**Hand-over: own-label mini quadcopter, after the visit to the museum-shop buyers**

The customer runs the gift shops of several science centres. They want a mini quadcopter toy with lit ring guards and its own hand controller, for children from 8 up, flown in living rooms and halls. Volume is 100,000 sets a year.

What they need:

- Their gift box has fixed pockets: 140 x 140 x 50 mm for the aircraft and 125 x 90 x 60 mm for the controller.
- Aircraft no heavier than 60 g, ready to fly.
- Ratings for the label and safety file: 3.7 V, 11 W in a hover, 6 minutes of flight, 31,000 rpm at full throttle on a half-charged battery. At that charge it must lift 1.5 times its weight.
- The flight battery charges outside the aircraft on the USB lead they already sell, which is for one lithium cell and ends in a BT2.0 connector.
- A child changes battery and propellers without tools.
- Radio range of 30 m.
- In a dim room the child can tell nose from tail.
- Flown into a flat wall, leaning up to 30 degrees, the blades must not touch it. After a 1 m fall onto a hard floor it must still fly.
- Motors stop within half a second when a propeller is caught, and on command.
- Controller: two thumb sticks, ten button functions, AAA cells. The cell cover needs a tool and keeps its screw. A cell put in backwards must do no harm.
- EN 71-1 and EN IEC 62115.

They will pay 12 dollars a set ex works, boxed, with the flight battery.

Our plant and suppliers are the usual ones for toys: presses for plastics, rubber and zinc, blow moulding, a toolroom, press shop, wire forming, plating, printing and spraying, ultrasonic welding, a circuit-board line, foam and card cutting, and agents for motors, cells and connectors.

# The design

**Lift, current and the cell**

I start from a 50 g aircraft, which leaves 10 g under the limit. Each rotor then carries 12.5 g, or 0.123 N. Two things size the propeller: the 140 mm pocket and the body in the middle. Four 70 mm rings would fill the pocket and take propellers of about 55 mm, which need some 23 % less ideal power. But their blades would cut into the body, which has to be about 34 mm wide at its middle for the flight board and the wires beside it. I settle on 56 mm rings at 69 mm pitch, 125 mm over all, with 42.6 mm propellers.

The disc is 1,425 mm², so the ideal hover power is 0.123^1.5 / √(2 × 1.2 × 0.001425) = 0.74 W. At half that efficiency, usual for so small a blade, the shaft needs 1.5 W. At 23,500 rpm that is 0.6 mN m. Lift goes with speed squared, so 31,000 rpm gives (31,000 / 23,500)² = 1.7 times the weight.

A brushless motor would last longer, but each needs a three-phase driver, and at 12 dollars a set I can't pay for four. A brushed coreless motor, 7 x 20 mm, needs one transistor and a diode. It is rated at 0.7 mN m against the 0.6 of a hover, and gives 1.15 mN m at its peak. The propeller goes straight on its 1 mm shaft, so there are no gears. Diagonal pairs turn alike, which balances the torque and calls for two hands of propeller and motor.

Four shafts take 5.9 W. With 60 % from battery to shaft that is 9.8 W, the lights add 0.9 W and the board 0.2 W, so I am at the 11 W of the label. Six minutes of that is 1.1 Wh, or 0.30 Ah at 3.7 V. To keep a fifth in reserve I take a 380 mAh pouch cell, 38 x 20 x 8 mm and 10 g. Full throttle draws 4 x 1.9 A plus lights and board, 7.9 A. The cell gives 9.5 A at 25C, and the BT2.0 pair that the charging lead dictates is good for 9 A.

**Rings that are also lamps**

Clip-on guards would be cheap to replace, but each would need its own joint and somewhere to put the lights. I make the rings hollow instead, split at mid height, with the upper halves part of the upper shell and the lower halves part of the lower shell. A 2 mm strip with six LEDs lies in each channel, blue at the nose and green at the tail. The shells are translucent polypropylene, which lets the light out and is light and tough. Walls are mostly 0.8 mm below and 0.9 mm above. Three screws close each ring from below, and four lips keep the halves from sliding on each other in a knock.

The lower shell also carries the spokes and motor pods. Separate arms would be simpler to mould, but they add four parts and four joints in the path of every landing, and the price is against them. Three spokes a ring fall about 8 mm to the pod and pass some 6 mm under the blades. They are widest at mid depth, where the mould parts. The inward spoke is 3.2 mm wide and has a groove underneath for the motor's two wires; the others are 1.8 mm.

The motor goes in from below until it meets the lip at the top of the pod, so its lift presses it home. A soft foot plugs the pod beneath it.

The propellers are polypropylene too, so that they bend when they hit something. Our least wall in that material is 0.7 mm and I make the blades about 0.8 mm thick. A thinner blade would have less drag.

**Under the belly, on the board, in the hand**

The cell hangs under the flat belly in a cradle open to the tail. A door would be one more part to lose; a sprung tongue in the cradle's floor holds the cell, and a notch in front lets a finger push it out. The cradle clears the floor by more than 16 mm.

The 26 x 37 mm flight board stands on four posts above the cell. Motors and lights plug into it from above, and the battery lead is soldered on the bench. The motor plugs carry 3 A against 1.9 A. A shunt under each motor transistor shows a caught propeller. The quarter-wave antenna runs back into the tail, clear of copper. Foam over the pressure sensor keeps draughts and light off it.

The controller needs more than the 3.0 V that its regulator gives, so two AAA cells are out and three go in, side by side. One board carries two bought stick modules 61 mm apart, eight face switches, two shoulder switches and the slide switch. The case is 2 mm ABS, which is stiff in the hand. The controls are ABS too, so the stick caps can be solvent cemented to the parts beneath them. Its seam slopes about 11 degrees down toward the player.

At 100,000 sets the plastic parts are injection moulded, so walls are even, faces have draft, and holes and catches are formed without side slides wherever the two mould halves can shut on each other. The cell contacts are stamped from nickel-plated steel strip.

**Putting it together, and getting back in**

Motors go up into the pods, their wires along the spokes, and the feet snap in. Light strips are laid in the rings. The battery's socket is passed down through the belly, the board is screwed down and the six plugs are pressed in. The canopy is screwed into the upper shell from inside, the shells close, and twelve ring screws go in from below. Four more hold the cradle and the shells together. Propellers and battery come last.

In the controller, face buttons, slider and front cap drop into the upturned top shell. The board locates on two dowels and takes four screws. The supply plug is joined with the two halves side by side, then four screws close the case.

A worn motor can be replaced: pull off its propeller, take off the cradle and lid, unplug it, pull the foot and push the motor out downward.

**Against the customer's list**

- Pockets: met. The aircraft is 125 x 125 x 43 mm in 140 x 140 x 50, the controller 109 x 76 x 51 mm over its stick caps in 125 x 90 x 60.
- Mass: 50 g by estimate as drawn, against 60, of which motors and battery are 22.8 g. Not yet shown for the finished aircraft: the cell's latch and the finger bars called for below aren't in the model yet, and must fit into 8 of the 10 g left, since the 87 g of lift is 1.5 times 58 g.
- 3.7 V: met. The 11 W, 6 minutes, 31,000 rpm and 1.7 times the weight are calculated without that latch and those bars, and to be tested. A hover takes 10.9 W and 1 g more brings it to 11.2, so what they cost in power must be saved elsewhere, in the shells' mass or the lights.
- Charging lead: met in type, with one lithium cell on a BT2.0 plug. Which half their lead ends in is to be asked; if it's a plug too, our pair must change places.
- Changes without tools: so drawn, but not shown until the latch and the upper finger bars, which must work by hand too, are in the model. The pull on a propeller, 10 to 20 N by estimate, is to be tested.
- Range of 30 m: to be tested.
- Nose and tail: met by colour.
- Flat wall: clear by shape. The ring's edge lies 6.7 mm outside the blade tip, and still about 4 mm ahead of it at 30 degrees. How much of that the ring and spokes give up in the hit is to be tested.
- 1 m fall: missed tail first, otherwise to be tested. Landing on one foot puts 0.5 J into one pod and its spokes. And an estimated 4 N toward the tail bends the cradle's tongue out of the way, against the cell's 20 N in a tail-first fall, so the cell can slide out on its lead. I chose that catch because a child can work it, but it isn't enough: before release, a latch that stays on the cradle and works by hand must hold the cell against well over 40 N: its 0.1 J, stopped in 5 mm, gives 20 N on average and can give twice that at the peak. The latch adds a part to the price, and is to be tested in tail-first falls.
- Motor stop: the firmware is to cut in within 0.3 s; to be tested. Both shoulder buttons together are the stop command.
- Sticks and ten functions: met, with two sticks, eight face buttons and two shoulder buttons. Toward a corner the stick stops at about 22 degrees on both axes, not 25, and a gap of nearly 2 mm opens behind its dome.
- Cell cover: met. The screw has a cross recess, and its 2 mm thread can't fall back through the door's 1.7 mm hole.
- Reversed cell: met. The plus contacts lie 0.5 mm behind a 4.4 mm window, which the flat end of a cell can't enter.
- EN 71-1 and EN IEC 62115: missed at the blades, otherwise to be tested. The blades run level with the rings' upper edge, so a fingertip or cord from above can reach them, and a child can be cut. Before release, bars above and below the blades must keep fingers out, the upper ones must come off by hand for a propeller change, and their mass and drag must go into the lift, the 11 W and the 6 minutes. How close the bars stand, and how the upper ones hold on the rings in a fall, is still to be worked out.
- 12 dollars: not shown. The boxed set, with latch and bars, must be costed before release. Brushed motors and the one-piece lower shell serve it; the finger bars add to it.

design.py (build123d, millimetres) builds the pieces and their assembly, and ends with product, the parts list, where each made piece names the folder of its shop programs. Its other words: bodies: what moves as one, the first standing still; joins: how the copies of a body hold; joints: a tree, each at 0 in the pose drawn; holds_by: the pair that keeps a setting, or hand, or load; cables: drawn only; order: each copy with the way it comes from, and how far; show: about six seconds of the product at work; beside: lies by the product; yearly: how many are made in a year; spec: the ratings, loads, sizes and flows of such a product; turn: leaves its place by turning; drives: what moves each axis; balances: it walks, flies, swims or balances. Part 1 of 3:

FILE: design.py
"""Mini quadcopter with lit ring guards, and its hand controller."""
import math
from functools import cache

from build123d import *


# ---- Aircraft. Heights count from the seam between its shells; the nose points to -Y.
ROTOR_PITCH = 69
HUB = ROTOR_PITCH / 2
SEAM_HEIGHT = 30.5
WALL = 0.8
PIN_DRAFT = 0.6
# The bores of the press fits come off ground core pins, which are cut to suit the first shots
PRESS = 0.04  # interference of a foot's plug between the beads of its pod, and of a board plug in its socket
CRUSH = 0.08  # interference of a plunger on the flats of its hexagonal socket, and of a motor in its pod
LIGHT_CRUSH = 0.03  # of a motor's shaft in its propeller, which goes on and off with 10 to 20 N, and of the pod's ribs
LEAD_IN = 0.3

# Rings and webs
RING_OUT = 28
RING_IN = 23.5
RING_HALF = 4
RING_EDGE = 3.8
RING_WALL = 0.9
LID_WALL = 0.9  # upper shell
NOTCH_X = 18.5
NOTCH_ANGLE = 8
WAIST_R = 6.6

# Fuselage: y, half width at the seam, height above it, depth below it
FUSELAGE = [(-39.5, 1.2, 0.9, 0.9), (-38.7, 3.6, 2.6, 2.6), (-36.5, 6, 4.5, 4.4), (-33, 7.8, 6.2, 5.3), (-27, 10.3, 8.2, 4.7),
            (-19, 13.2, 10.2, 3.2), (-10, 15.7, 11.6, 3), (0, 16.8, 12.3, 3), (9, 16.3, 12.3, 3), (17, 14.6, 11.5, 3.2),
            (24, 12.5, 9.9, 3.5), (30, 10.7, 7.8, 3.6), (35, 8.4, 5.8, 3.5), (38.5, 5.2, 4.2, 3.1)]
FLARE = 2
FLARE_Y = 13
FLARE_LENGTH = 8
FLARE_TOP = 8.5
FORK_WIDTH = 6.6
FORK_ROOT = 31.5
FIN_ROOM = 34
TAIL = 38.2

# Canopy, side panels and button
CANOPY = [(0, -32.8), (1.9, -30.2), (3.7, -21.8), (5.4, -10.5), (6.6, 1.5), (6.7, 12.5), (4.8, 20.8), (0, 23.2)]
CANOPY_WALL = 1
CANOPY_END = CANOPY[-1][1] - 0.4  # a flat that leaves room for the gate's scar
RELIEF = 0.25
PANEL_RELIEF = 0.4
CANOPY_SCREWS = [(-24, 4.2, 9), (12, 7.3, 15.4)]  # y, top and span of the bridge that takes each screw
BRIDGE_WIDTH, BRIDGE_THICK = 3.8, 1.4
PANEL_OUTER = [(9.7, -17.3), (11.9, -6.8), (12.8, 4), (12.2, 12.6), (10.6, 16.8)]
PANEL_INNER = [(10.6, 16.8), (9.3, 9), (8.5, -6.7), (7.7, -18.5)]
VENT_X = 10.7
VENT_Y = 1.4
VENT_PITCH = 2.7
EYE = [(4.5, -30.6), (3.8, -34.4), (4.9, -34), (6.2, -29.8)]
TAIL_SLIT = [(7.6, 26), (8.6, 27.5), (6.5, 33.2), (5, 33.2)]
POWER_Y = -14
POWER_D = 5
POWER_TOP = 11.6
POWER_DISH = 0.35
BEZEL_D, BEZEL_RISE = 7.6, 0.35
CANOPY_SLIT = (2.3, -18.9)
POWER_SEAT = 8.9
POWER_SWITCH = 4.5  # PTS647 tactile switch
POWER_SWITCH_BODY = 2.5
POWER_SWITCH_HEIGHT = 7
POWER_PLUNGER_D = 2.3

# Spokes, pods and motors
SPOKE_ANGLES = (0, 120, 240)  # from the spoke that points inward
SPOKE_WIDTH = 1.8
WIRE_SPOKE_WIDTH = 3.2
WIRE_GROOVE = 1.4
SPOKE_AT_POD, SPOKE_AT_RING = (3.9, -10.5, 4), (23.9, -2.6, 2.6)  # radius, middle height, depth
POD_R = 4.5
POD_TOP = -0.2
POD_BOTTOM = -23.5
COLLAR_R = 5.6
COLLAR_Z = -9.8
POD_WINDOW = 1.2  # at its sill; its sides lean 3 degrees, since the mould's halves shut on each other there
POD_WINDOW_DEPTH = 4
POD_LIP_R = 2
POD_BORE_R = 3.75
BEAD, BEAD_HEIGHT, BEAD_LENGTH = 0.23, 0.9, 2.2  # lengths of bead in the pod's mouth, behind which the foot's barb catches
BEAD_ANGLES = (30, 130, 230, 330)
ROOT_WINDOW = (3.2, 3.6)  # in the ring's floor; the motor's plug passes through it
POD_RIBS = (60, 180, 300)  # hold the motor upright in the drafted bore
MOTOR_D = 7  # 720 coreless motor
MOTOR_LENGTH = 20
SHAFT_D = 1
SHAFT_OUT = 5.5
MOTOR_TOP = POD_TOP - WALL

# Propellers
PROP_R = 21.3
PROP_HUB_D = 3.7
PROP_Z = 0.4
PROP_HUB_HEIGHT = 6.4
BLADE_Z = 4.1
BLADE_PLAN = [(1, 1.1), (4, 2), (8, 3.2), (13, 3.8), (17.5, 3.4), (19.6, 2.5), (20.7, 1.5), (PROP_R, 0.4)]  # radius, half chord
BLADE_THICK = 0.85  # across the twisted blade, just over the least wall of 0.7 for PP
BLADE_EDGE = 0.25
# The aerofoil: place on the half chord from the leading edge back, and fullness
BLADE_FOIL = [(1, 0), (0.9, 0.6), (0.6, 0.97), (0, 1), (-0.65, 1), (-0.85, 0.65), (-1, 0)]
BLADE_PITCH = 41
BLADE_EASE = 6.5  # inside this radius the twist eases into the hub
BLADE_CAMBER = 0.025

# Feet
FOOT_HEIGHT = SEAM_HEIGHT + POD_BOTTOM
FOOT_FLANGE = 1.2
FOOT_D = 5.6
FOOT_BARB = 0.35  # a square-backed ring round the plug
FOOT_TOP = SEAM_HEIGHT + MOTOR_TOP - MOTOR_LENGTH

# Ring screws, lips and light strips; angles count from the spoke that points inward
RING_SCREW_R = 26
RING_SCREW_Z = -2.8
RING_SCREW_ANGLES = (90, 180, 270)
RING_LIP_ANGLES = (65, 135, 225, 295)
RING_LIP_LENGTH, RING_LIP_DEPTH = 7, 1.3
STRIP_WIDTH, LED_COUNT = 2, 6
STRIP_Z = -STRIP_WIDTH / 2 - 0.05
STRIP_GAP, LED_PITCH = 10, 54  # degrees
STRIP_R = RING_IN + RING_WALL + 0.35
SMALL_SCREW = 1.2
SMALL_SCREW_LENGTH = 5
SMALL_PILOT = 0.95
SMALL_CLEAR = 1.5
SMALL_BOSS = 2.6
SMALL_HEAD_BORE = 2.5
SHELL_SCREWS = [(sx * 19, sy * 10) for sx in (1, -1) for sy in (1, -1)]

# Flight board
FC_WIDTH = 26
FC_LENGTH = 37
FC_Z = 1.5
FC_THICK = 0.8
FC_TOP = FC_Z + FC_THICK
FC_CORNER = 3.5
FC_SCREWS = [(sx * 9.3, sy * 13) for sx in (1, -1) for sy in (1, -1)]
BATTERY_PADS = [(5.8, -13.6), (5.8, -16.6)]  # wire holes, plus then minus
# Molex Pico-EZmate sockets along both edges, whose plugs are pressed in from above: two poles for a motor, four for one side's lights
HEADER_X, MOTOR_HEADER_Y = 10.2, 6.6
HEADER_PITCH = 1.2
HEADER_LENGTH, HEADER_HEIGHT = 4.5, 1.55
HEADER_WALL = 0.35

# Battery and its cradle
CRADLE_WIDTH = 31.8
CRADLE_FRONT = -22.5
CRADLE_REAR = 17.5
CRADLE_DEPTH = 9.7
EAR_THICK = 0.9
CRADLE_FLOOR = -RING_HALF - CRADLE_DEPTH + WALL
PACK_WIDTH = 20  # 802035 pouch cell with its protection board
PACK_LENGTH = 38
PACK_THICK = 8  # its bay leaves it 0.9 to swell
PACK_PLAY = 0.4  # on each side and in front, and twice that behind
PACK_Y = CRADLE_FRONT + WALL + PACK_PLAY + PACK_LENGTH / 2
GUIDE_HEIGHT = 6
PUSH_WIDTH, PUSH_Y, PUSH_Z = 11, -15, -7  # the notch through which a finger pushes the cell out
CATCH_Y = PACK_Y + PACK_LENGTH / 2 + 2 * PACK_PLAY
CATCH_HEIGHT, CATCH_THICK = 5, 1.1  # a cell that lies against the belly still meets 2.9 of it with its flat end
TONGUE_WIDTH, TONGUE_THICK = 12, 1
TONGUE_ROOT, TONGUE_END = -8.5, 23.5
TONGUE_SLIT = 1.2
SOCKET_THICK = 3.2  # BT2.0 plug pair
SOCKET_HEIGHT = 6.2
SOCKET_LENGTH = 10
SOCKET_Y = 21
SOCKET_WAIST, FORK_Y, FORK_THICK = 2.4, 14, 1.2  # the cradle's fork holds the socket by its waist
PLUG_GRIP = 7
SOCKET_X, SOCKET_Z = PACK_WIDTH / 2 + PACK_PLAY + WALL + 0.3 + SOCKET_THICK / 2, -RING_HALF - 0.05 - SOCKET_HEIGHT / 2
LEAD_HOLE_Y = 3

# Wires and sensors
MOTOR_WIRE = 0.6
LIGHT_WIRE = 0.5
PACK_WIRE = 1.2
CELL_WIRE = 0.9
ANTENNA_WIRE = 0.8
# A quarter wave at 2.4 GHz: from the board's rear edge into the tail, clear of all copper
FC_ANTENNA = (0, 17.2)
FC_ANTENNA_WAY = [(0, 0, 0), (0, 0, 3.4), (-8, 11.6, 0.2), (8, 11.6, 0.2)]
BAROMETER = (-3.2, -7.4)
BAROMETER_HEIGHT = 0.95
FOAM = 4.4
FOAM_CORNER = 1
FOAM_THICK = 2

# Rotor: name, side in x and y, direction of the inward spoke, hand seen from above (+1 anticlockwise), angle of the blades
ROTORS = [("front left", 1, -1, 135, -1, 105), ("front right", -1, -1, 45, 1, 68),
          ("rear right", -1, 1, -45, -1, -8), ("rear left", 1, 1, -135, 1, 22)]

# ---- Controller. Heights count from the floor; +Y points away from the player.
CONTROLLER_AT, CONTROLLER_TURN = (-116.5, -13.5, 0), -119
CASE_WALL = 2
FACE_Z = 34.2
BELLY_Z = 4.5
SPLIT_Z = 21
SPLIT_SLOPE = 0.19
CEILING_Z = FACE_Z - CASE_WALL

# Ribs of the case's right half, from the front round to the back:
# point on the seam, on the face's edge, fullness upward and inward, keel with its height, point on the belly's edge
CASE = [((0, 27.8), (0, 22.5), 0.7, 0.75, (0, 22.5, 4.5), (0, 18)),
        ((11, 27.8), (10, 22.3), 0.7, 0.75, (10.5, 22.5, 4.5), (8.5, 18)),
        ((21, 27.8), (19, 21.5), 0.7, 0.75, (20.5, 22.8, 3.2), (15.5, 17)),
        ((30, 27.6), (26.5, 20.3), 0.7, 0.7, (28.5, 23, -4.2), (21, 15.3)),
        ((37.5, 25.6), (32, 18), 0.7, 0.7, (34.8, 21.3, -5.2), (24.5, 13.3)),
        ((42.8, 19), (36, 13.5), 0.7, 0.7, (38.3, 15.8, 0.5), (27, 10.3)),
        ((46.3, 10), (38.3, 7), 0.75, 0.7, (39.5, 8.3, 4.5), (28.5, 5.5)),
        ((49, 0), (39, 0), 0.75, 0.7, (41, 0, 4.5), (29.3, 0)),
        ((51.7, -12), (39, -7.5), 0.7, 0.6, (43.5, -10.5, 1.8), (29.5, -6.5)),
        ((54, -24), (38, -13.5), 0.62, 0.5, (46, -21, -2.4), (29.3, -12.5)),
        ((54.3, -35), (36.3, -18), 0.55, 0.4, (46.5, -29.5, -3.4), (28.5, -17)),
        ((50.5, -44), (34, -20.8), 0.52, 0.35, (44.5, -35, -2.8), (27.3, -19.5)),
        ((43.5, -45), (31.3, -22.6), 0.52, 0.35, (40.3, -35.5, -1.6), (25.5, -21)),
        ((37, -38.5), (28, -23.8), 0.6, 0.45, (35, -31.5, 1.2), (23, -21.5)),
        ((30, -32.3), (23.5, -24.6), 0.72, 0.65, (28, -27, 4.2), (19.5, -21.5)),
        ((17, -30), (14, -25), 0.8, 0.8, (16, -25.5, 4.5), (11.5, -21.5)),
        ((0, -29.8), (0, -25), 0.8, 0.8, (0, -25.5, 4.5), (0, -21.5))]
WIDEST_Y = -31
LIP_HEIGHT, LIP_PLAY = 1.3, 0.1
GROOVE_WIDTH, GROOVE_DEPTH = 0.5, 0.3
GRIP_LINE = [(56, -14), (48.5, -15), (42.3, -20), (37, -28), (31.5, -37)]
V_LINE = [(0, 8.2), (5.5, 9.6), (10.5, 14.6), (18, 21), (26, 23.8)]
KEY_PANEL = [(0, 5.8), (4.5, 6.3), (8.5, 7.3), (11.8, 5), (12.4, -2), (13.6, -8.3), (17.3, -14), (22.6, -18), (23, -22),
             (19.3, -23.8), (15, -20.5), (8.5, -16), (0, -14.3)]
PANEL_RISE = 0.4

# Sticks
STICK_X = 30.5
STICK_Y = -1
PIVOT_Z = 28.2
BULGE_R = 17
OPENING = 19.2
OPENING_R = 6.8
STICK_TILT = 25
DOME_R = 15.1
DOME_WALL = 1.2
DOME_ANGLE = 68  # covers the opening at full tilt
DOME_RIM = 27.6
STEM_D = 4.8
STEM_TOP = 20.6
CAP_D = 14.4
CAP_HEIGHT = 2.2
CAP_SKIRT = 0.4
CAP_RIBS = 24
CAP_PEG = 2.4
MODULE = 16  # 16 mm stick module
MODULE_HEIGHT = 11
MODULE_LEGS = (12.65, 10)  # four soldered legs carry the thumb's force
LEG_HOLE = 1.5
LEG_LENGTH = 3
LEVER_D = 4
LEVER_FLAT = 3
LEVER_TOP = 12.3

# Keys, lamp and slider
KEYS = [(sx * x, y) for sx in (1, -1) for x, y in ((8.1, 3.5), (8.1, -6), (12.5, -14.4), (19.7, -20.1))]
KEY_D = 5.6
KEY_TOP = 36.2
KEY_FLANGE = 1
PLAY = 0.2
KEY_TRAVEL = 0.25
FLANGE_PLAY = 0.4  # between a button's flange and its shell, so that no switch is held down
KEY_SEAT = CEILING_Z - FLANGE_PLAY
TACT = 6  # 6 x 6 tactile switch
TACT_BODY = 3.5
TACT_HEIGHT = 9.5
PLUNGER_D = 3.3  # the stem tapers from 3.5 and is drawn at its size near the tip
LAMP_Y = -8.3
LAMP_D = 3
LAMP_TOP = 35.8
DISC_Y, DISC_D = 15.7, 12.4
SLIDER_Y = -20.8
SLIDER_LENGTH = 15.8
SLIDER_WIDTH = 5.6
SLIDER_TRAVEL = 2
SLIDER_FLANGE = 1.2
KNOB = 2
KNOB_TOP = 9.2
SLIDE_LEG_SPAN = 8.2  # the legs of the slide switch's frame (C&K OS pattern) carry the thumb's force

# Front edge
SHOULDER_X = 29.3
SHOULDER_Z = 26.1
SHOULDER_WIDTH = 17.4
SHOULDER_HEIGHT = 7.4
SHOULDER_R = 2.4
SHOULDER_BACK = 19.3
GUIDE_Y = 20.8
SIDE_SWITCH_Y = 18.8
SIDE_SWITCH_X = 28.3
SIDE_PLUNGER = 4
# A 6 x 6 right-angle switch (Alps SKHH pattern): from its front face back to its two leads, and to its bracket's legs
SIDE_LEAD_BACK, SIDE_LEG_BACK = 2.55, 5.05
SIDE_LEG_SPAN, SIDE_LEG_HOLE = 7, 1.3
SHOULDER_FACE = [(-10, 10.3), (0, 10.1), (5.5, 9.1), (10, 6.8)]  # its curve in plan, from the middle of its back
NOSE_WIDTH = 27.4
NOSE_Y = 29
NOSE_TOP = 33.9
NOSE_BOTTOM = 17
INSET_WIDTH = 17
INSET_HEIGHT = 11
INSET_Z = 25.8
INSET_FRONT = 30.3
INSET_R = 1.8
INSET_BACK = NOSE_Y - CASE_WALL - 1.2
CAP_STOP = (1.2, 3)  # thickness and depth of the ribs behind the centre cap, two in each shell
CAP_STOPS = [(s * (INSET_WIDTH / 2 - 0.4), INSET_BACK - 0.15 - CAP_STOP[1] / 2) for s in (1, -1)]
CAP_STOP_TOP, CAP_STOP_LEAD = 23.5, 1  # the lower pair, whose lead-in rights the cap as the shells close

# Screws and board
SCREW = 2
SCREW_LENGTH = 8
PILOT = 1.6
CLEAR = 2.3
BOSS = 4
HEAD_BORE = 4.4
SEAT_THICK = 1.8
WELL_WALL = 1.3
CASE_SCREWS = [(sx * x, y, z) for sx in (1, -1) for x, y, z in ((16, 19.5, 23.5), (43, -30, 16))]  # z: where the bosses meet
TX_TOP, TX_THICK = 21.3, 1.6  # controller board
SIDE_SWITCH_Z = TX_TOP + 4
TX_OUTLINE = [(0, 21), (11.8, 21), (11.8, 14.8), (21.3, 14.8), (21.3, 20), (35, 20), (41.5, 11), (41.5, -15), (32, -25), (0, -25)]
TX_SCREWS = [(sx * x, y) for sx in (1, -1) for x, y in ((15, 10.3), (28.5, -20.5))]
TX_DOWELS = [(sx * 18.6, 11.6) for sx in (1, -1)]  # the first in a round hole, the second in a slot
DOWEL_HOLE, DOWEL_SLOT = 2, 2.6
SUPPLY = (35.6, -14.8)  # JST PH socket under the board
SUPPLY_PITCH, SUPPLY_HEIGHT, SUPPLY_GRIP = 2, 6, 2
# A quarter wave at 2.4 GHz: up to the case's face, forward past the board's edge and along it
TX_ANTENNA = (-9.6, 13.9)
TX_ANTENNA_WAY = [(0, 0, 0), (0, 0, 8.7), (0, 7.9, 8.7), (15, 7.9, 8.7)]
BUZZER = (-35, -15)
SOUND_SLOT = 1.5
SOUND_LENGTH = 9
SOUND_PITCH = 2.8

# Cell bay
CELL_D = 10.3  # IEC LR03 (AAA)
CELL_LENGTH = 44.3
CELL_PITCH = 10.8
CELL_Y = -4
DOOR_THICK = 1.5
DOOR_LENGTH = 54
DOOR_WIDTH = 34.6
DOOR_TAB_X = 13
DOOR_TAB = 6
DOOR_SCREW_Y = 17.3
DOOR_WELL = 1.7  # sinks the screw's head
DOOR_BOSS = 6.6
NECK_D, NECK_LENGTH = 1.4, 3.5  # the waist of the door's screw
DOOR_HOLE = 1.7  # smaller than the screw's thread, which keeps it captive
LEDGE_Z = BELLY_Z + DOOR_THICK
CELL_Z = LEDGE_Z + 5.3
BAY_TOP = LEDGE_Z + 10.6
BAY_WIDTH = 3 * CELL_PITCH + 0.4
BAY_WALL = 1.2

MARK_X, MARK_LENGTH, MARK_WIDTH = 17, 4.4, 1  # plus and minus in the bay's roof

# Battery contacts: plates with a boss for each cell; at a minus end a coil spring stands round the boss
PLATE_X = 25.5
PLATE_THICK = 0.3
PLATE_WIDTH = 7.4
PLATE_HEIGHT = 10.3
PLATE_Z = BAY_TOP - PLATE_HEIGHT
PIP_D, PIP_HEIGHT = 1.3, 0.7
PLUS_X = PLATE_X - PLATE_THICK - PIP_HEIGHT
CONTACT_WINDOW = 4.4  # only a cell's pip, or the spring, reaches through it to the plate
SPRING_D, SPRING_WIRE, SPRING_COILS = 3.6, 0.4, 6  # lies within the 4.3 flat of an LR03's minus end, and presses with 4 N
SPRING_FREE, SPRING_FITTED = 8.4, PLATE_X - PLATE_THICK + PLUS_X - CELL_LENGTH
LUG_WIDTH = 2.4
LUG_LENGTH = 1.6
LUG_X = (PLATE_WIDTH - LUG_WIDTH) / 2  # at the plate's edge, clear of the left stick's leg
BARB = 0.2  # on each edge of the plate; it bites into the slot
BARB_Y = 2.5
BARB_LENGTH = 1.5


def sin(angle):
    return math.sin(math.radians(angle))


def cos(angle):
    return math.cos(math.radians(angle))


def tan(angle):
    return math.tan(math.radians(angle))


SPLIT = Plane((0, 0, SPLIT_Z), x_dir=(1, 0, 0), z_dir=(0, -SPLIT_SLOPE, 1))
RINGS = [Location((sx * HUB, sy * HUB, 0), (0, 0, inward)) for _, sx, sy, inward, _, _ in ROTORS]
STICKS, STICK_TURNS = [(STICK_X, STICK_Y, PIVOT_Z), (-STICK_X, STICK_Y, PIVOT_Z)], (0, 90)
# Cells: the end of the bay at which the plus lies, middle across the bay; contacts: their end and middle
CELL_ROWS = [(end, CELL_Y + k * CELL_PITCH) for k, end in ((-1, 1), (0, -1), (1, 1))]
BRIDGES = [(1, CELL_Y + CELL_PITCH / 2), (-1, CELL_Y - CELL_PITCH / 2)]
TERMINALS = [(1, CELL_Y - CELL_PITCH), (-1, CELL_Y + CELL_PITCH)]


# ---- Shapes that many pieces use

def pillar(d, z0, z1, draft=0.0):
    """A round post of diameter d at z0 that narrows by the draft toward z1."""
    at = Plane((0, 0, z0), z_dir=(0, 0, z1 - z0))
    height = abs(z1 - z0)
    return Solid.make_cone(d / 2, d / 2 - height * tan(draft), height, at) if draft else Solid.make_cylinder(d / 2, height, at)


def pilot(d, z0, z1):
    """A cored hole for a tapping screw that enters at z0: drafted, and of diameter d at its middle."""
    return pillar(d + abs(z1 - z0) * tan(PIN_DRAFT), z0, z1, PIN_DRAFT)


def socket(d, z0, z1, crush=CRUSH, lead=LEAD_IN):
    """A hexagonal socket whose flats grip a round peg of diameter d that enters at z0 through a lead-in."""
    at = Plane((0, 0, z0), x_dir=(1, 0, 0), z_dir=(0, 0, z1 - z0))
    with BuildPart() as part:
        with BuildSketch(at):
            RegularPolygon((d - crush) / 2 + lead / 2, 6, major_radius=False, rotation=30)
        extrude(amount=lead, taper=math.degrees(math.atan(0.5)))
        with BuildSketch(at):
            RegularPolygon((d - crush) / 2, 6, major_radius=False, rotation=30)
        extrude(amount=abs(z1 - z0))
    return part.part


def guide_hole(d, depth):
    """A hole up from z = 0 for a button, which enters it through a lead-in."""
    r = d / 2
    return turned((0, -0.1), (r + LEAD_IN + 0.1, -0.1), (r, LEAD_IN), (r, depth), (0, depth))


def block(width, length, z0, z1, r=0.0, draft=1.0):
    """A block of width x length at z0, with corners of radius r, that narrows by the draft toward z1."""
    if draft < 0:
        more = abs(z1 - z0) * tan(-draft)
        return block(width + 2 * more, length + 2 * more, z1, z0, r, -draft)
    at = Plane((0, 0, z0), x_dir=(1, 0, 0), z_dir=(0, 0, z1 - z0))
    with BuildPart() as part:
        with BuildSketch(at):
            Rectangle(width, length)
        extrude(amount=abs(z1 - z0), taper=draft)
        if r:
            fillet(part.edges().filter_by(lambda e: abs((e % 0).Z) > 0.9), r)
    return part.part


def turned(*profile):
    """The body of revolution of an outline of (radius, z), with a third number where a corner is rounded."""
    with BuildPart() as part:
        with BuildSketch(Plane.XZ) as sketch:
            with BuildLine():
                Polyline([p[:2] for p in profile], close=True)
            make_face()
            for x, z, r in (p for p in profile if len(p) == 3):
                fillet(sketch.vertices().sort_by_distance((x, z, 0))[0], r)
        revolve(axis=Axis.Z)
    return part.part


def both_sides(half):
    """A closed row of points from those of its right half, which begins and ends on the centre line."""
    return [Vector(p) for p in half] + [Vector(-Vector(p).X, Vector(p).Y, Vector(p).Z) for p in half[-2:0:-1]]


def oval(half, grow=0.0):
    """A smooth symmetric face through the points of its right half, grown all round."""
    points = both_sides(half)
    curve = Edge.make_spline(points, periodic=True)
    way = 1 if half[0][1] < half[-1][1] else -1
    shifted = [p + curve.tangent_at(p).cross(Vector(0, 0, way)) * grow for p in points] if grow else points
    return Face(Wire([Edge.make_spline(shifted, periodic=True)]))


def stripe(points, width, z0, z1):
    """An upright wall along a smooth line."""
    line = Edge.make_spline([Vector(p[0], p[1], z0) for p in points])
    sides = [[line @ (k / 16) + (line % (k / 16)).cross(Vector(0, 0, s * width / 2)) for k in range(17)] for s in (1, -1)]
    edges = [Edge.make_spline(side) for side in sides] + [Edge.make_line(sides[0][k], sides[1][k]) for k in (0, -1)]
    return Solid.extrude(Face(Wire(edges)), (0, 0, z1 - z0))


def mirrored(points, side):
    return [(side * x, y) for x, y in points][::side]


# ---- Aircraft: outer bodies. "inset" moves a surface inward; side is +1 above the seam and -1 below.

@cache
def deck(inset, side):
    """The four rings as discs, joined by the webs, with the half-round edge."""
    r, hub = RING_OUT - inset, Vector(HUB, HUB)
    normal = Vector(sin(NOTCH_ANGLE), -cos(NOTCH_ANGLE))
    notch = (NOTCH_X - hub.dot(normal) - RING_OUT) / (1 - normal.X)
    waist = Vector(0, HUB - math.sqrt((RING_OUT + WAIST_R) ** 2 - HUB ** 2))
    a, b, c = Vector(notch, 0) - normal * (notch - NOTCH_X + inset), hub + normal * r, hub + (waist - hub).normalized() * r
    with BuildPart() as part:
        with BuildSketch():
            with BuildLine():
                for s in (1, -1):
                    ThreePointArc((s * a.X, a.Y), (s * (NOTCH_X - inset), 0), (s * a.X, -a.Y))
                    ThreePointArc((c.X, s * c.Y), (0, s * (waist.Y - WAIST_R - inset)), (-c.X, s * c.Y))
                for _, sx, sy, *_ in ROTORS:
                    Line((sx * a.X, sy * a.Y), (sx * b.X, sy * b.Y))
                    ThreePointArc((sx * b.X, sy * b.Y), (sx * (HUB + r), sy * HUB), (sx * c.X, sy * c.Y))
            make_face()
        extrude(amount=RING_HALF - inset, dir=(0, 0, side))
        fillet(part.faces().sort_by(Axis.Z)[-1 if side > 0 else 0].edges(), RING_EDGE - inset)
    return part.part


@cache
def fuselage(inset, side):
    """Half of the fuselage, lofted through oval sections that flare into the webs."""
    rows = [Vector(y, w, up if side > 0 else down) for y, w, up, down in FUSELAGE]
    steps = [math.hypot(b.X - a.X, b.Y - a.Y) for a, b in zip(rows, rows[1:])]
    spine = Edge.make_spline(rows, parameters=[float(sum(steps[:k])) for k in range(len(rows))])
    sections = []
    for k in range(25):
        at, way = spine @ (k / 24) ** 1.35, spine % (k / 24) ** 1.35
        y = at.X
        half = at.Y - inset * min(math.hypot(1, way.Y / way.X), 1.9)
        height = at.Z - inset * min(math.hypot(1, way.Z / way.X), 1.6)
        if inset > 0 and y < rows[0].X + 1.2 * inset:
            continue
        flare = FLARE * math.exp(-((abs(y) - FLARE_Y) / FLARE_LENGTH) ** 2) * min(abs(y) / 8, 1) ** 2 * (side > 0)
        points = []
        for angle in range(0, 181, 15):
            z = height * sin(angle) ** 0.95 if 0 < angle < 180 else 0
            x = (half - 0.05 * z) * abs(cos(angle)) ** 0.95 + flare * (max(FLARE_TOP - z - 0.6 * inset, 0) / 5.5) ** 2 * abs(cos(angle))
            points.append(Vector(math.copysign(x, cos(angle)), y, side * z))
        sections.append(Wire([Edge.make_spline(points, parameters=list(range(13))), Edge.make_line(points[-1], points[0])]))
    return Solid.make_loft(sections)


@cache
def airframe(inset, side):
    """Half of the aircraft as one solid: deck and fuselage, less the ring bores and the tail's fork."""
    r = RING_IN + inset
    if inset:
        bore = pillar(2 * (RING_IN + RING_WALL * min(inset / WALL, 1)), 0, side * 6, -1)
    else:
        wall = r + (0.06 if side > 0 else -0.05)
        bore = turned((0, 0), (r, 0), (wall, side * 3.55, 0.8), (r + 0.85, side * 4.4), (r + 0.85, side * 6), (0, side * 6))
    with BuildPart() as part:
        add(fuselage(inset, side))
        with Locations((0, (TAIL + (FIN_ROOM - TAIL) * inset / WALL) + 5)):
            add(block(30, 10, 0, side * 12, draft=-2), mode=Mode.SUBTRACT)
        add(deck(inset, side))
        with Locations((0, FORK_ROOT - inset + 6)):
            add(block(FORK_WIDTH + 2 * inset, 12, 0, side * 12, 0.6 + inset, -2), mode=Mode.SUBTRACT)
        with Locations(RINGS):
            add(bore, mode=Mode.SUBTRACT)
    return part.part


@cache
def ring_ribs(side):
    """Three ribs across one ring's channel, for its screws; the lower ones are notched for the light strip."""
    with BuildPart() as part:
        with PolarLocations(RING_IN + 2.3, len(RING_SCREW_ANGLES), RING_SCREW_ANGLES[0], 270):
            add(block(3.8, SMALL_BOSS if side > 0 else SMALL_HEAD_BORE + 1.5, 0, side * 3.6, draft=-1))
        if side < 0:
            add(pillar(2 * RING_SCREW_R, 0, STRIP_Z - STRIP_WIDTH / 2), mode=Mode.SUBTRACT)
    return part.part


@cache
def ring_lips():
    """Lips that lead one ring's upper half into the lower and take the shear of a knock"""
    out = RING_OUT - WALL - 0.08
    with BuildPart() as part:
        for angle in RING_LIP_ANGLES:
            with Locations(Rot(0, 0, angle) * Pos(out - 0.5, 0)):
                add(block(3, RING_LIP_LENGTH, 2.6, -RING_LIP_DEPTH))
        add(turned((out - 0.87, 2.6), (out - 0.82, -RING_LIP_DEPTH), (out - LEAD_IN, -RING_LIP_DEPTH), (out - 0.03, -0.7), (out, 0.1),
                   (out + 0.3, 0.1), (out - 0.4, 2.6)), mode=Mode.INTERSECT)
    return part.part


def bridge_block(top, span):
    """What a bridge under the canopy is cut from."""
    return block(span, BRIDGE_WIDTH, top - BRIDGE_THICK, 14, draft=-3)


def ring_screws():
    return [ring * Rot(0, 0, angle) * Pos(RING_SCREW_R, 0) for ring in RINGS for angle in RING_SCREW_ANGLES]


def spoke(width):
    """A spoke along +X from the pod up to the ring, widest at its middle, where the mould parts."""
    (r0, z0, d0), (r1, z1, d1) = SPOKE_AT_POD, SPOKE_AT_RING
    edge = width / 2 - d0 * tan(1.5)
    with BuildPart() as part:
        with BuildSketch(Plane.YZ.offset(r0)):
            Polygon((width / 2, z0), (edge, z0 + d0), (-edge, z0 + d0), (-width / 2, z0), (-edge, z0 - d0), (edge, z0 - d0), align=None)
        extrude(amount=math.hypot(r1 - r0, z1 - z0), dir=(r1 - r0, 0, z1 - z0))
        with BuildSketch(Plane.XZ.offset(-width)):
            Polygon((r0, z0 - d0 / 2), (r1, z1 - d1 / 2), (r1, z1 + d1 / 2), (r0, z0 + d0 / 2), align=None)
        extrude(amount=2 * width, mode=Mode.INTERSECT)
    return part.part


def groove_roof(r):
    """Height of the wire groove's roof, a wall below the top of the spoke."""
    (r0, z0, d0), (r1, z1, d1) = SPOKE_AT_POD, SPOKE_AT_RING
    return z0 + d0 / 2 + (z1 + d1 / 2 - z0 - d0 / 2) * (r - r0) / (r1 - r0) - 0.9


def pod_rib():
    """A rib in the pod's bore, with a narrow upright crest, drafted flanks and a lead-in"""
    crest, top, low = MOTOR_D / 2 - LIGHT_CRUSH, MOTOR_TOP - 4, MOTOR_TOP - MOTOR_LENGTH
    with BuildPart() as part:
        with BuildSketch(Plane.XZ):
            Polygon((crest, top), (crest, low + 1), (POD_BORE_R + 0.1, low - 0.4), (POD_BORE_R + 0.1, top), align=None)
        extrude(amount=WALL / 2, both=True)
        add(block(2 * POD_R, 0.55, top, low - 0.5, draft=0.65), mode=Mode.INTERSECT)
    return part.part


@cache
def pod_hollow():
    """The motor's seat with the beads for the foot, and the wire way that runs up the pod and under the inward spoke into the ring."""
    seat, end, bead = (MOTOR_D - CRUSH) / 2, RING_IN + 2.4, POD_BOTTOM + BEAD_HEIGHT
    with BuildPart() as beads:
        with Locations([Rot(0, 0, angle) * Pos(POD_BORE_R, 0) for angle in BEAD_ANGLES]):
            add(block(2, BEAD_LENGTH, bead + 1, POD_BOTTOM))
        add(turned((POD_BORE_R + 0.1, bead + 0.2), (POD_BORE_R - BEAD, bead), (POD_BORE_R - BEAD + 0.02, POD_BOTTOM + LEAD_IN),
                   (POD_BORE_R + 0.1, POD_BOTTOM)), mode=Mode.INTERSECT)
    with BuildPart() as part:
        with BuildSketch(Plane.YZ.offset(2)):
            Polygon((WIRE_GROOVE / 2, 0), (-WIRE_GROOVE / 2, 0), (-WIRE_GROOVE / 2 - 0.25, POD_BOTTOM - 1), (WIRE_GROOVE / 2 + 0.25, POD_BOTTOM - 1),
                    align=None)
        extrude(amount=end)
        with BuildSketch(Plane.XZ):
            Polygon((2, groove_roof(2)), (2, POD_BOTTOM - 1), (end + 1, POD_BOTTOM - 1), (end, groove_roof(RING_IN)), (RING_IN, groove_roof(RING_IN)),
                    align=None)
        extrude(amount=2, both=True, mode=Mode.INTERSECT)
        with Locations((RING_IN + RING_WALL + 0.2 + ROOT_WINDOW[0] / 2, 0)):
            add(block(*ROOT_WINDOW, groove_roof(RING_IN), -RING_HALF - 1, draft=-3))
        add(turned((0, MOTOR_TOP), (seat, MOTOR_TOP), (seat, MOTOR_TOP - 1.5),
                   (POD_BORE_R, POD_BOTTOM), (POD_BORE_R + 0.03, POD_BOTTOM - 1), (0, POD_BOTTOM - 1)))
        add(beads.part, mode=Mode.SUBTRACT)
        with PolarLocations(0, len(POD_RIBS), POD_RIBS[0]):
            add(pod_rib(), mode=Mode.SUBTRACT)
    return part.part


def pod_windows():
    with BuildPart() as part:
        with PolarLocations(POD_R, len(SPOKE_ANGLES)):
            add(block(3.2, POD_WINDOW, POD_TOP - POD_WINDOW_DEPTH, 1, draft=-3))
    return part.part


@cache
def pod():
    """A motor pod with its collar, gussets, windows and three spokes."""
    with BuildPart() as part:
        add(turned((POD_LIP_R, POD_TOP), (POD_R - 0.2, POD_TOP, 0.5), (POD_R, COLLAR_Z + 1), (COLLAR_R, COLLAR_Z + 0.7),
                   (COLLAR_R, COLLAR_Z - 0.5), (POD_R + 0.15, COLLAR_Z - 1), (POD_R, POD_BOTTOM), (POD_LIP_R, POD_BOTTOM)))
        for angle in (a + side for a in SPOKE_ANGLES for side in (40, -40)):
            with BuildSketch(Plane.XZ.rotated((0, 0, angle))):
                Polygon((4, COLLAR_Z + 0.5), (COLLAR_R - 0.15, COLLAR_Z + 0.5), (COLLAR_R - 0.4, COLLAR_Z + 2.6), (4, COLLAR_Z + 4.6), align=None)
            extrude(amount=WALL / 2, both=True)
        for angle in SPOKE_ANGLES:
            add(spoke(SPOKE_WIDTH if angle else WIRE_SPOKE_WIDTH), rotation=(0, 0, angle))
        add(pod_windows(), mode=Mode.SUBTRACT)
    return part.part


# ---- Aircraft: pieces

@cache
def make_upper_shell():
    with BuildPart() as room:
        add(airframe(LID_WALL, 1))
        with Locations(RINGS):
            add(ring_ribs(1), mode=Mode.SUBTRACT)
        for y, top, span in CANOPY_SCREWS:  # bridges under the canopy
            with Locations((0, y)):
                add(bridge_block(top, span), mode=Mode.SUBTRACT)
    with BuildPart() as panels:
        for side in (1, -1):
            with BuildSketch(Plane.XY.offset(RING_HALF + 1)):
                with BuildLine():
                    Spline(mirrored(PANEL_OUTER, side))
                    Spline(mirrored(PANEL_INNER, side))
                    Line(*mirrored([PANEL_INNER[-1], PANEL_OUTER[0]], side))
                make_face()
            extrude(amount=10, dir=(0, 0, 1))
        add(fuselage(-PANEL_RELIEF, 1), mode=Mode.INTERSECT)
    with BuildPart() as window:
        with BuildSketch(Plane.XY.offset(1)):
            add(oval(CANOPY, 0.1))
        extrude(amount=14, dir=(0, 0, 1))
        for y, top, span in CANOPY_SCREWS:
            with Locations((0, y)):
                add(block(span + 2, BRIDGE_WIDTH + 2, 0, top, draft=0), mode=Mode.SUBTRACT)
    with BuildPart() as part:
        add(airframe(0, 1))
        add(panels.part)
        add(room.part, mode=Mode.SUBTRACT)
        add(window.part, mode=Mode.SUBTRACT)
        with BuildSketch(Plane.XY.offset(1)):  # vents, eyes and tail slits
            for side in (1, -1):
                with Locations([(side * VENT_X, VENT_Y + k * VENT_PITCH) for k in (-1, 0, 1)]):
                    SlotOverall(2.6, 1.1, rotation=side * 25)
                Polygon(*mirrored(EYE, side), align=None)
                Polygon(*mirrored(TAIL_SLIT, side), align=None)
        extrude(amount=14, dir=(0, 0, 1), mode=Mode.SUBTRACT)
        for y, top, _ in CANOPY_SCREWS:
            with Locations((0, y)):
                add(pillar(SMALL_CLEAR + 0.1, top - BRIDGE_THICK, top), mode=Mode.SUBTRACT)
        with Locations(SHELL_SCREWS):
            add(pillar(SMALL_BOSS, WALL - RING_HALF, RING_HALF - WALL / 2, -0.7))
            add(pilot(SMALL_PILOT, WALL - RING_HALF, RING_HALF - LID_WALL - 0.1), mode=Mode.SUBTRACT)
        with Locations(ring_screws()):
            r, tip = SMALL_PILOT / 2, RING_SCREW_Z + SMALL_SCREW_LENGTH
            add(turned((0, 0), (r + 0.01, 0), (r - 0.01, tip), (0.1, tip + 0.55), (0, tip + 0.55)), mode=Mode.SUBTRACT)
        with Locations(RINGS):
            add(ring_lips())
    return part.part


@cache
def make_lower_shell():
    with BuildPart() as room:
        add(airframe(WALL, -1))
        with Locations(RINGS):
            add(ring_ribs(-1), mode=Mode.SUBTRACT)
        stop = STRIP_GAP - math.degrees((WALL / 2 + 0.1) / STRIP_R)
        with Locations([ring * Rot(0, 0, a) * Pos(STRIP_R + 0.1, 0) for ring in RINGS
                        for a in (stop, -stop)]):  # stops for the strips' ends
            add(block(1.6, WALL, -0.3, -3.6, draft=-1), mode=Mode.SUBTRACT)
    with BuildPart() as part:
        add(airframe(0, -1))
        add(room.part, mode=Mode.SUBTRACT)
        with Locations(RINGS):
            add(pod())
            add(pod_hollow(), mode=Mode.SUBTRACT)
        with Locations(FC_SCREWS):
            add(pillar(SMALL_BOSS, FC_Z, WALL / 2 - RING_HALF, -0.7))
            add(pilot(SMALL_PILOT, FC_Z, WALL - RING_HALF - 0.05), mode=Mode.SUBTRACT)
        with BuildSketch():
            with Locations(ring_screws()):
                Circle(SMALL_CLEAR / 2)
            with Locations(SHELL_SCREWS):
                Circle(SMALL_CLEAR / 2)
            with Locations((SOCKET_X, LEAD_HOLE_Y)):  # the battery's socket passes through it on its lead
                RectangleRounded(SOCKET_THICK + 0.8, SOCKET_HEIGHT + 3.8, 1)
        extrude(amount=-RING_HALF - 0.5, mode=Mode.SUBTRACT)
        with Locations(ring_screws()):
            add(pillar(SMALL_HEAD_BORE, RING_SCREW_Z, -RING_HALF - 0.5, -1), mode=Mode.SUBTRACT)
    return part.part


@cache
def make_canopy():
    with BuildPart() as room:
        add(fuselage(CANOPY_WALL - RELIEF, 1))
        with Locations((0, POWER_Y)):
            add(pillar(POWER_D + 2.1, POWER_SEAT + FLANGE_PLAY, 14, -1), mode=Mode.SUBTRACT)
        for y, top, _ in CANOPY_SCREWS:
            with Locations((0, y)):
                add(pillar(SMALL_BOSS + 0.2, top, 14, -0.7), mode=Mode.SUBTRACT)
                add(pilot(SMALL_PILOT, top, top + SMALL_SCREW_LENGTH - BRIDGE_THICK + 0.5))
    with BuildPart() as bezel:
        with Locations((0, POWER_Y)):
            add(pillar(BEZEL_D + 0.4, POWER_SEAT, 14, 6))
        add(fuselage(-RELIEF - BEZEL_RISE, 1), mode=Mode.INTERSECT)
    with BuildPart() as part:
        with BuildSketch(Plane.XY.offset(1)):
            add(oval(CANOPY))
            with Locations([(side * CANOPY_SLIT[0], CANOPY_SLIT[1]) for side in (1, -1)]):
                SlotOverall(2, 1, rotation=90, mode=Mode.SUBTRACT)
            with Locations((0, CANOPY_END)):
                Rectangle(10, 2, align=(Align.CENTER, Align.MIN), mode=Mode.SUBTRACT)
        extrude(amount=14, dir=(0, 0, 1))
        add(fuselage(-RELIEF, 1), mode=Mode.INTERSECT)
        add(bezel.part)
        add(room.part, mode=Mode.SUBTRACT)
        with Locations((0, POWER_Y, POWER_SEAT + FLANGE_PLAY)):
            add(guide_hole(POWER_D + 2 * PLAY, 5), mode=Mode.SUBTRACT)
    return part.part


def make_power_button():
    """Origin on its flange's upper face."""
    r, top, sleeve = POWER_D / 2, POWER_TOP - POWER_SEAT, POWER_PLUNGER_D / 2 + 1.2
    with BuildPart() as part:
        add(turned((0, top - POWER_DISH), (r - 1.5, top - POWER_DISH, 3), (r - 0.5, top), (r - 0.05, top, 0.3), (r, 0), (r + 0.8, 0),
                   (r + 0.8, -KEY_FLANGE), (sleeve, -KEY_FLANGE), (sleeve - 0.05, -2), (0, -2)))
        add(socket(POWER_PLUNGER_D, -2, FC_TOP + POWER_SWITCH_HEIGHT - POWER_SEAT, 0.06), mode=Mode.SUBTRACT)
    return part.part


def blade_point(x, y, hand, lift=0.0):
    """A point above the twisted, cambered middle surface of the blades."""
    slope = hand * BLADE_PITCH / math.tau * x / (x ** 2 + BLADE_EASE ** 2)
    return Vector(x, y, BLADE_Z + slope * y - BLADE_CAMBER * y ** 2 + lift)


def blade_section(x, half, hand):
    """The aerofoil at radius x: round in front, and running out to a fine trailing edge."""
    swell = (BLADE_THICK - BLADE_EDGE) * min(half, 1)
    upper, lower = (Edge.make_spline([blade_point(x, hand * along * half, hand, side * (BLADE_EDGE + full * swell) / 2) for along, full in BLADE_FOIL],
                                     parameters=[-along for along, _ in BLADE_FOIL]) for side in (1, -1))
    return Wire([upper, Edge.make_line(upper @ 1, lower @ 1), lower.reversed(), Edge.make_line(lower @ 0, upper @ 0)])


def make_propeller(hand):
    """Origin under the hub. hand: +1 turns anticlockwise seen from above."""
    r = PROP_HUB_D / 2
    with BuildPart() as part:
        add(turned((0, 0), (r - 0.06, 0), (r, BLADE_Z), (r - 0.04, PROP_HUB_HEIGHT, 1.3), (0, PROP_HUB_HEIGHT)))
        with PolarLocations(0, 2):
            add(Solid.make_loft([blade_section(x, half, hand) for x, half in BLADE_PLAN]))
        add(socket(SHAFT_D, 0, MOTOR_TOP + SHAFT_OUT - PROP_Z, LIGHT_CRUSH), mode=Mode.SUBTRACT)
    return part.part


def make_propeller_cw():
    return make_propeller(-1)


def make_propeller_ccw():
    return make_propeller(1)


def make_foot():
    plug, neck, barb = POD_BORE_R - BEAD + PRESS / 2, FOOT_HEIGHT - FOOT_FLANGE, FOOT_HEIGHT + BEAD_HEIGHT + 0.1
    with BuildPart() as part:
        add(turned((0, 0), (FOOT_D / 2 - 0.5, 0, 1.2), (FOOT_D / 2, neck), (POD_R - 0.1, neck), (POD_R, FOOT_HEIGHT), (plug, FOOT_HEIGHT),
                   (plug, barb - 0.1), (plug + FOOT_BARB, barb + 0.1), (plug + FOOT_BARB - 0.02, barb + 0.6),
                   (plug - 0.2, FOOT_TOP), (2.4, FOOT_TOP), (2.3, FOOT_HEIGHT + 0.1), (1.3, FOOT_HEIGHT - 0.1), (1.05, 1.6), (0, 1.6)))
        with Locations((3, 0)):  # notch for the motor's wires
            add(block(3, WIRE_GROOVE + 0.4, FOOT_HEIGHT + 0.15, FOOT_TOP + 1, draft=-2), mode=Mode.SUBTRACT)
        with Locations((POD_R - 0.6, 0)):  # a key in the pod's slot turns the notch to the wires
            add(block(1, WIRE_GROOVE + 0.3, FOOT_HEIGHT, FOOT_HEIGHT + 0.7, draft=8))
    return part.part


def cradle_box(inset):
    """The battery box, open to the rear when inset."""
    front, rear = CRADLE_FRONT + inset, CRADLE_REAR + (6 if inset else 0)
    with BuildPart() as part:
        with Locations((0, (front + rear) / 2)):
            add(block(CRADLE_WIDTH - 2 * inset, rear - front, -RING_HALF, -RING_HALF - CRADLE_DEPTH + inset))
        fillet(part.edges().filter_by(lambda e: e.center().Y < front + 1 and abs((e % 0).Z) > 0.9), 3 - inset)
    return part.part


def push_notch():
    """The opening in the cradle's front wall and floor"""
    with BuildPart() as part:
        with Locations((0, PUSH_Y - 6)):
            add(block(PUSH_WIDTH, 12, CRADLE_FLOOR - 2, PUSH_Z, 2, 4))
    return part.part

def make_battery_cradle():
    crest, guide, seat = CRADLE_FLOOR + CATCH_HEIGHT, PACK_WIDTH / 2 + PACK_PLAY, SOCKET_Z - SOCKET_HEIGHT / 2
    with BuildPart() as part:
        add(cradle_box(0))
        with BuildSketch(Plane.XY.offset(-RING_HALF)):  # ears
            for x, y in SHELL_SCREWS:
                with Locations((x - math.copysign(2.5, x), y)):
                    SlotOverall(9.4, 4.4)
                with Locations((x, y)):
                    Circle(SMALL_CLEAR / 2, mode=Mode.SUBTRACT)
        extrude(amount=-EAR_THICK)
        add(cradle_box(WALL), mode=Mode.SUBTRACT)
        with BuildSketch(Plane.XY.offset(CRADLE_FLOOR)):  # the tongue and its wider root
            with Locations((0, PUSH_Y - 1)):
                RectangleRounded(TONGUE_WIDTH, TONGUE_END - PUSH_Y + 1, 1.5, align=(Align.CENTER, Align.MIN))
                Rectangle(2 * (guide + WALL), TONGUE_ROOT - PUSH_Y + 3, align=(Align.CENTER, Align.MIN))
        extrude(amount=-TONGUE_THICK)
        with BuildSketch(Plane.XY.offset(CRADLE_FLOOR)):  # the slits that free it
            with GridLocations(TONGUE_WIDTH + TONGUE_SLIT, 1, 2, 1), Locations((0, TONGUE_END)):
                SlotOverall(2 * (TONGUE_END - TONGUE_ROOT), TONGUE_SLIT, rotation=90)
        extrude(amount=-2, mode=Mode.SUBTRACT)
        with Locations((0, CATCH_Y + CATCH_THICK / 2)):  # the flat catch behind the cell
            add(block(TONGUE_WIDTH - 0.4, CATCH_THICK, CRADLE_FLOOR, crest, draft=0.6))
        with BuildSketch(Plane.YZ.offset(2.5), Plane.YZ.offset(-2.5)):  # ramps on which the cell presses it down
            Polygon((CATCH_Y + 0.5, CRADLE_FLOOR), (TONGUE_END, CRADLE_FLOOR), (CATCH_Y + 0.9, crest), (CATCH_Y + 0.5, crest), align=None)
        extrude(amount=WALL / 2, both=True)
        for side in (1, -1):  # guides for the cell, with a lead-in
            with BuildSketch(Plane.XY.offset(CRADLE_FLOOR)):
                Polygon(*mirrored([(guide, CRADLE_FRONT + 0.5), (guide + 0.9, CRADLE_FRONT + 0.5), (guide + 0.9, CRADLE_REAR - 0.4),
                                   (guide + 0.4, CRADLE_REAR - 0.4), (guide, CRADLE_REAR - 2)], side), align=None)
            extrude(amount=GUIDE_HEIGHT, taper=0.55)
        with Locations([(SOCKET_X, y) for y in (FORK_Y - 2.4, FORK_Y + 2.4)]):  # ribs that shut the socket in under the belly
            add(block(SOCKET_THICK + 1.2, WALL, seat, CRADLE_FLOOR - 0.1, draft=-0.5))
        with Locations((SOCKET_X - 0.15, FORK_Y)):  # the fork that takes the plug's pull
            add(block(SOCKET_THICK + 1.7, FORK_THICK - 0.1, -RING_HALF - 0.1, CRADLE_FLOOR - 0.1, draft=-0.55))
        with BuildSketch(Plane.XZ.offset(-FORK_Y)):
            gap = [(SOCKET_WAIST / 2 + 0.05, seat), (SOCKET_WAIST / 2 + 0.11, -RING_HALF - 0.6), (SOCKET_WAIST / 2 + 0.11 + LEAD_IN, -RING_HALF)]
            with Locations((SOCKET_X, 0)):
                Polygon(*gap, *mirrored(gap, -1), align=None)
        extrude(amount=FORK_THICK, both=True, mode=Mode.SUBTRACT)
        add(push_notch(), mode=Mode.SUBTRACT)
    return part.part


def make_flight_board():
    with BuildPart() as part:
        with BuildSketch() as sketch:
            Rectangle(FC_WIDTH, FC_LENGTH)
            chamfer(sketch.vertices(), FC_CORNER)
            with Locations(FC_SCREWS):
                Circle(SMALL_CLEAR / 2, mode=Mode.SUBTRACT)
        extrude(amount=FC_THICK)
    return part.part


def make_sensor_foam():
    """Keeps draughts and light off the barometer"""
    with BuildPart() as part:
        with BuildSketch():
            RectangleRounded(FOAM, FOAM, FOAM_CORNER)
        extrude(amount=FOAM_THICK)
    return part.part


# ---- Aircraft: bought parts

def make_barometer():
    with BuildPart() as part:
        Box(2.5, 2, BAROMETER_HEIGHT, align=(Align.CENTER, Align.CENTER, Align.MIN))
        with Locations((0.8, 0.5, BAROMETER_HEIGHT)):  # its port
            Hole(0.15, 0.2)
    return part.part


def make_antenna(corners):
    with BuildPart() as part:
        with BuildLine() as way:
            FilletPolyline(*corners, radius=3 * ANTENNA_WIRE)
        with BuildSketch():
            Circle(ANTENNA_WIRE / 2)
        sweep(path=way.wire())
    return part.part


def make_board_plug(poles, grow=PRESS):
    """Its wires leave toward +X; the cut corner keys it. Origin under its socket."""
    with BuildPart() as part:
        with BuildSketch(Plane.XY.offset(HEADER_WALL)) as sketch:
            Rectangle(HEADER_LENGTH - 2 * HEADER_WALL + grow, (poles + 1.5) * HEADER_PITCH - 2 * HEADER_WALL + grow)
            chamfer(sketch.vertices().sort_by_distance((-9, 9, 0))[0], 0.6)
        extrude(amount=HEADER_HEIGHT - HEADER_WALL)
    return part.part


def make_board_socket(poles):
    with BuildPart() as part:
        Box(HEADER_LENGTH, (poles + 1.5) * HEADER_PITCH, HEADER_HEIGHT, align=(Align.CENTER, Align.CENTER, Align.MIN))
        add(make_board_plug(poles, 0), mode=Mode.SUBTRACT)
        with Locations((0, 0, HEADER_WALL + 0.2)):  # for the wires
            Box(HEADER_LENGTH, poles * HEADER_PITCH - 0.3, HEADER_HEIGHT, align=(Align.MIN, Align.CENTER, Align.MIN), mode=Mode.SUBTRACT)
    return part.part


def make_motor_can():
    """Can, end cap, and the tube with its sleeve magnet and two bushes. Origin on the front face."""
    r, end, bush = MOTOR_D / 2, -MOTOR_LENGTH, SHAFT_D / 2 + 0.02
    with BuildPart() as part:
        add(turned((bush, 0), (r, 0, 0.3), (r, end), (0, end), (0, end + 1.2), (r - 0.35, end + 1.2), (r - 0.35, -0.5), (1.2, -0.5), (1.2, -2.2),
                   (2.5, -2.2), (2.5, end + 5), (bush, end + 5), (bush, end + 7), (0.8, end + 7), (0.8, -2), (bush, -2)))
    return part.part


def make_motor_rotor():
    """Shaft, commutator and cup winding."""
    r, end = SHAFT_D / 2, -MOTOR_LENGTH
    with BuildPart() as part:
        add(turned((0, SHAFT_OUT), (r - 0.1, SHAFT_OUT), (r, SHAFT_OUT - 0.1), (r, end + 4.9), (1.1, end + 4.9), (1.1, end + 4.4), (2.65, end + 4.4),
                   (2.65, -1.5), (3, -1.5), (3, end + 3.6), (0.9, end + 3.6), (0.9, end + 1.6), (r, end + 1.6), (r, end + 1.22), (0, end + 1.22)))
    return part.part


def make_light_strip():
    with BuildPart() as part:
        with BuildSketch(Plane.XZ.rotated((0, 0, STRIP_GAP))):
            with Locations((STRIP_R + 0.125, STRIP_Z)):
                Rectangle(0.25, STRIP_WIDTH)
        revolve(axis=Axis.Z, revolution_arc=360 - 2 * STRIP_GAP)
        with Locations((0, 0, STRIP_Z)), PolarLocations(STRIP_R + 0.5, LED_COUNT, 180 - LED_PITCH * (LED_COUNT - 1) / 2, LED_PITCH * LED_COUNT):
            Box(0.7, 1.6, 0.8)
    return part.part


def make_flight_battery():
    with BuildPart() as part:
        Box(PACK_WIDTH, PACK_LENGTH, PACK_THICK, align=(Align.CENTER, Align.CENTER, Align.MIN))
        fillet(part.edges(), 1.2)
    return part.part


def battery_nose(grow):
    """The part of the battery's plug that enters the socket; two cut corners key it."""
    with BuildPart() as part:
        with BuildSketch(Plane.XZ) as sketch:
            Rectangle(SOCKET_THICK - 0.9 + grow, SOCKET_HEIGHT - 1 + grow)
            chamfer(sketch.vertices().group_by(Axis.Y)[-1], 0.6)
        extrude(amount=4.8)
    return part.part


def make_battery_socket():
    """Origin in the middle of its mouth, which faces +Y."""
    with BuildPart() as part:
        Box(SOCKET_THICK, SOCKET_LENGTH, SOCKET_HEIGHT, align=(Align.CENTER, Align.MAX, Align.CENTER))
        add(battery_nose(0), mode=Mode.SUBTRACT)
        with Locations([(side * (SOCKET_WAIST / 2 + 0.5), FORK_Y - SOCKET_Y) for side in (1, -1)]):
            Box(1, FORK_THICK + 0.15, SOCKET_HEIGHT, mode=Mode.SUBTRACT)
    return part.part


def make_battery_plug():
    with BuildPart() as part:
        Box(SOCKET_THICK, PLUG_GRIP, SOCKET_HEIGHT - 0.6, align=(Align.CENTER, Align.MIN, Align.CENTER))
        add(battery_nose(PRESS))
        with Locations([(side * SOCKET_THICK / 2, y) for side in (1, -1) for y in (2.2, 3.7, 5.2)]):  # finger grooves
            Box(0.5, 0.7, SOCKET_HEIGHT, mode=Mode.SUBTRACT)
    return part.part


def make_tact_body(size, height, plunger):
    """A tactile switch's housing, standing on z = 0, with the chamber that ends the plunger's travel."""
    with BuildPart() as part:
        Box(size, size, height, align=(Align.CENTER, Align.CENTER, Align.MIN))
        add(pillar(plunger + 1.1, height - 1.2 - KEY_TRAVEL, height - 0.4), mode=Mode.SUBTRACT)
        add(pillar(plunger + 0.1, height - 0.5, height), mode=Mode.SUBTRACT)
    return part.part


def make_tact_plunger(height, plunger, top):
    r = plunger / 2
    with BuildPart() as part:
        add(turned((0, height - 1.2), (r + 0.5, height - 1.2), (r + 0.5, height - 0.4), (r, height - 0.4), (r, top - 0.2), (r - 0.2, top), (0, top)))
    return part.part


def make_tapping_screw(d, length, captive=False):
    """Pan head with a cross recess; origin under the head."""
    head, high = 0.95 * d, 0.83 * d
    shank = [(NECK_D / 2, 0), (NECK_D / 2, -NECK_LENGTH), (d / 2, -NECK_LENGTH)] if captive else [(d / 2, 0)]
    with BuildPart() as part:
        add(turned((0, high), (0.65 * d, high), (head, 0.48 * d), (head, 0), *shank, (d / 2, 0.8 * d - length), (0.1 * d, -length), (0, -length)))
        with BuildSketch(Plane.XY.offset(high)):
            Rectangle(d, 0.22 * d)
            Rectangle(0.22 * d, d)
        extrude(amount=-0.5 * d, mode=Mode.SUBTRACT)
    return part.part


# ---- Controller: outer bodies

def split_z(y):
    return SPLIT_Z + SPLIT_SLOPE * y


def case_rib(row, side, t):
    """A point on one rib of the case: t runs from 0 at the seam to 1 at the face or the belly."""
    seam, face, rise, reach, keel, belly = row
    start = Vector(*seam, split_z(seam[1]))
    if side > 0:
        end = Vector(*face, FACE_Z)
        run, up = Vector(start.X - end.X, start.Y - end.Y), (end.Z - start.Z) * rise
        poles = [start, start + Vector(0, 0, up) - run.normalized() * (0.06 * up), end + run * reach, end]
    else:
        low, end = Vector(keel), Vector(*belly, BELLY_Z)
        run, down = Vector(start.X - low.X, start.Y - low.Y), (start.Z - low.Z) * 0.4
        poles = [start, start - Vector(0, 0, down) - run.normalized() * (0.07 * down), low + run * 0.65, low,
                 end + Vector(low.X - end.X, low.Y - end.Y) * 0.45, end]
    n = len(poles) - 1
    return sum((p * (math.comb(n, i) * t ** i * (1 - t) ** (n - i)) for i, p in enumerate(poles)), Vector())


def case_contour(inset, side, t):
    """A closed line round the case through all its ribs."""
    points, before, after = (both_sides([case_rib(row, side, u) for row in CASE]) for u in (t, max(t - 0.01, 0), min(t + 0.01, 1)))
    line = []
    for i, p in enumerate(points):
        along = points[(i + 1) % len(points)] - points[i - 1]
        if t == 0:
            q = p + Vector(along.Y, -along.X).normalized() * inset
            line.append(Vector(q.X, q.Y, split_z(q.Y)))
        elif t == 1:
            line.append(p - Vector(0, 0, side * inset))
        else:
            line.append(p - (after[i] - before[i]).cross(along).normalized() * (side * inset))
    curve = Edge.make_spline(line, periodic=True, parameters=list(range(len(line) + 1)))
    return [Vector(curve.geom_adaptor().Value(k / 2)) for k in range(2 * len(line))]


@cache
def hull(inset, side):
    """Half of the case: one smooth skin through its contours, closed by the flat face or belly and by the seam."""
    contours = [case_contour(inset, side, k / 14) for k in range(15)]
    skin = Face.make_surface_from_array_of_points([line + line[:1] for line in contours], tol=0.02, min_deg=3)
    ends = [Face(Wire([edge])) for edge in skin.edges() if edge.length > 100]
    solid = Solid(Shell([skin, *ends]))
    return solid if solid.volume > 0 else Solid(solid.wrapped.Reversed())


def rim(inset, z0, z1):
    """The seam's outline, set in, from z0 to z1 above the seam."""
    outline = Face(Wire([Edge.make_spline(case_contour(inset, 1, 0), periodic=True)]))
    return Solid.extrude(outline.translate((0, 0, z0)), (0, 0, z1 - z0))
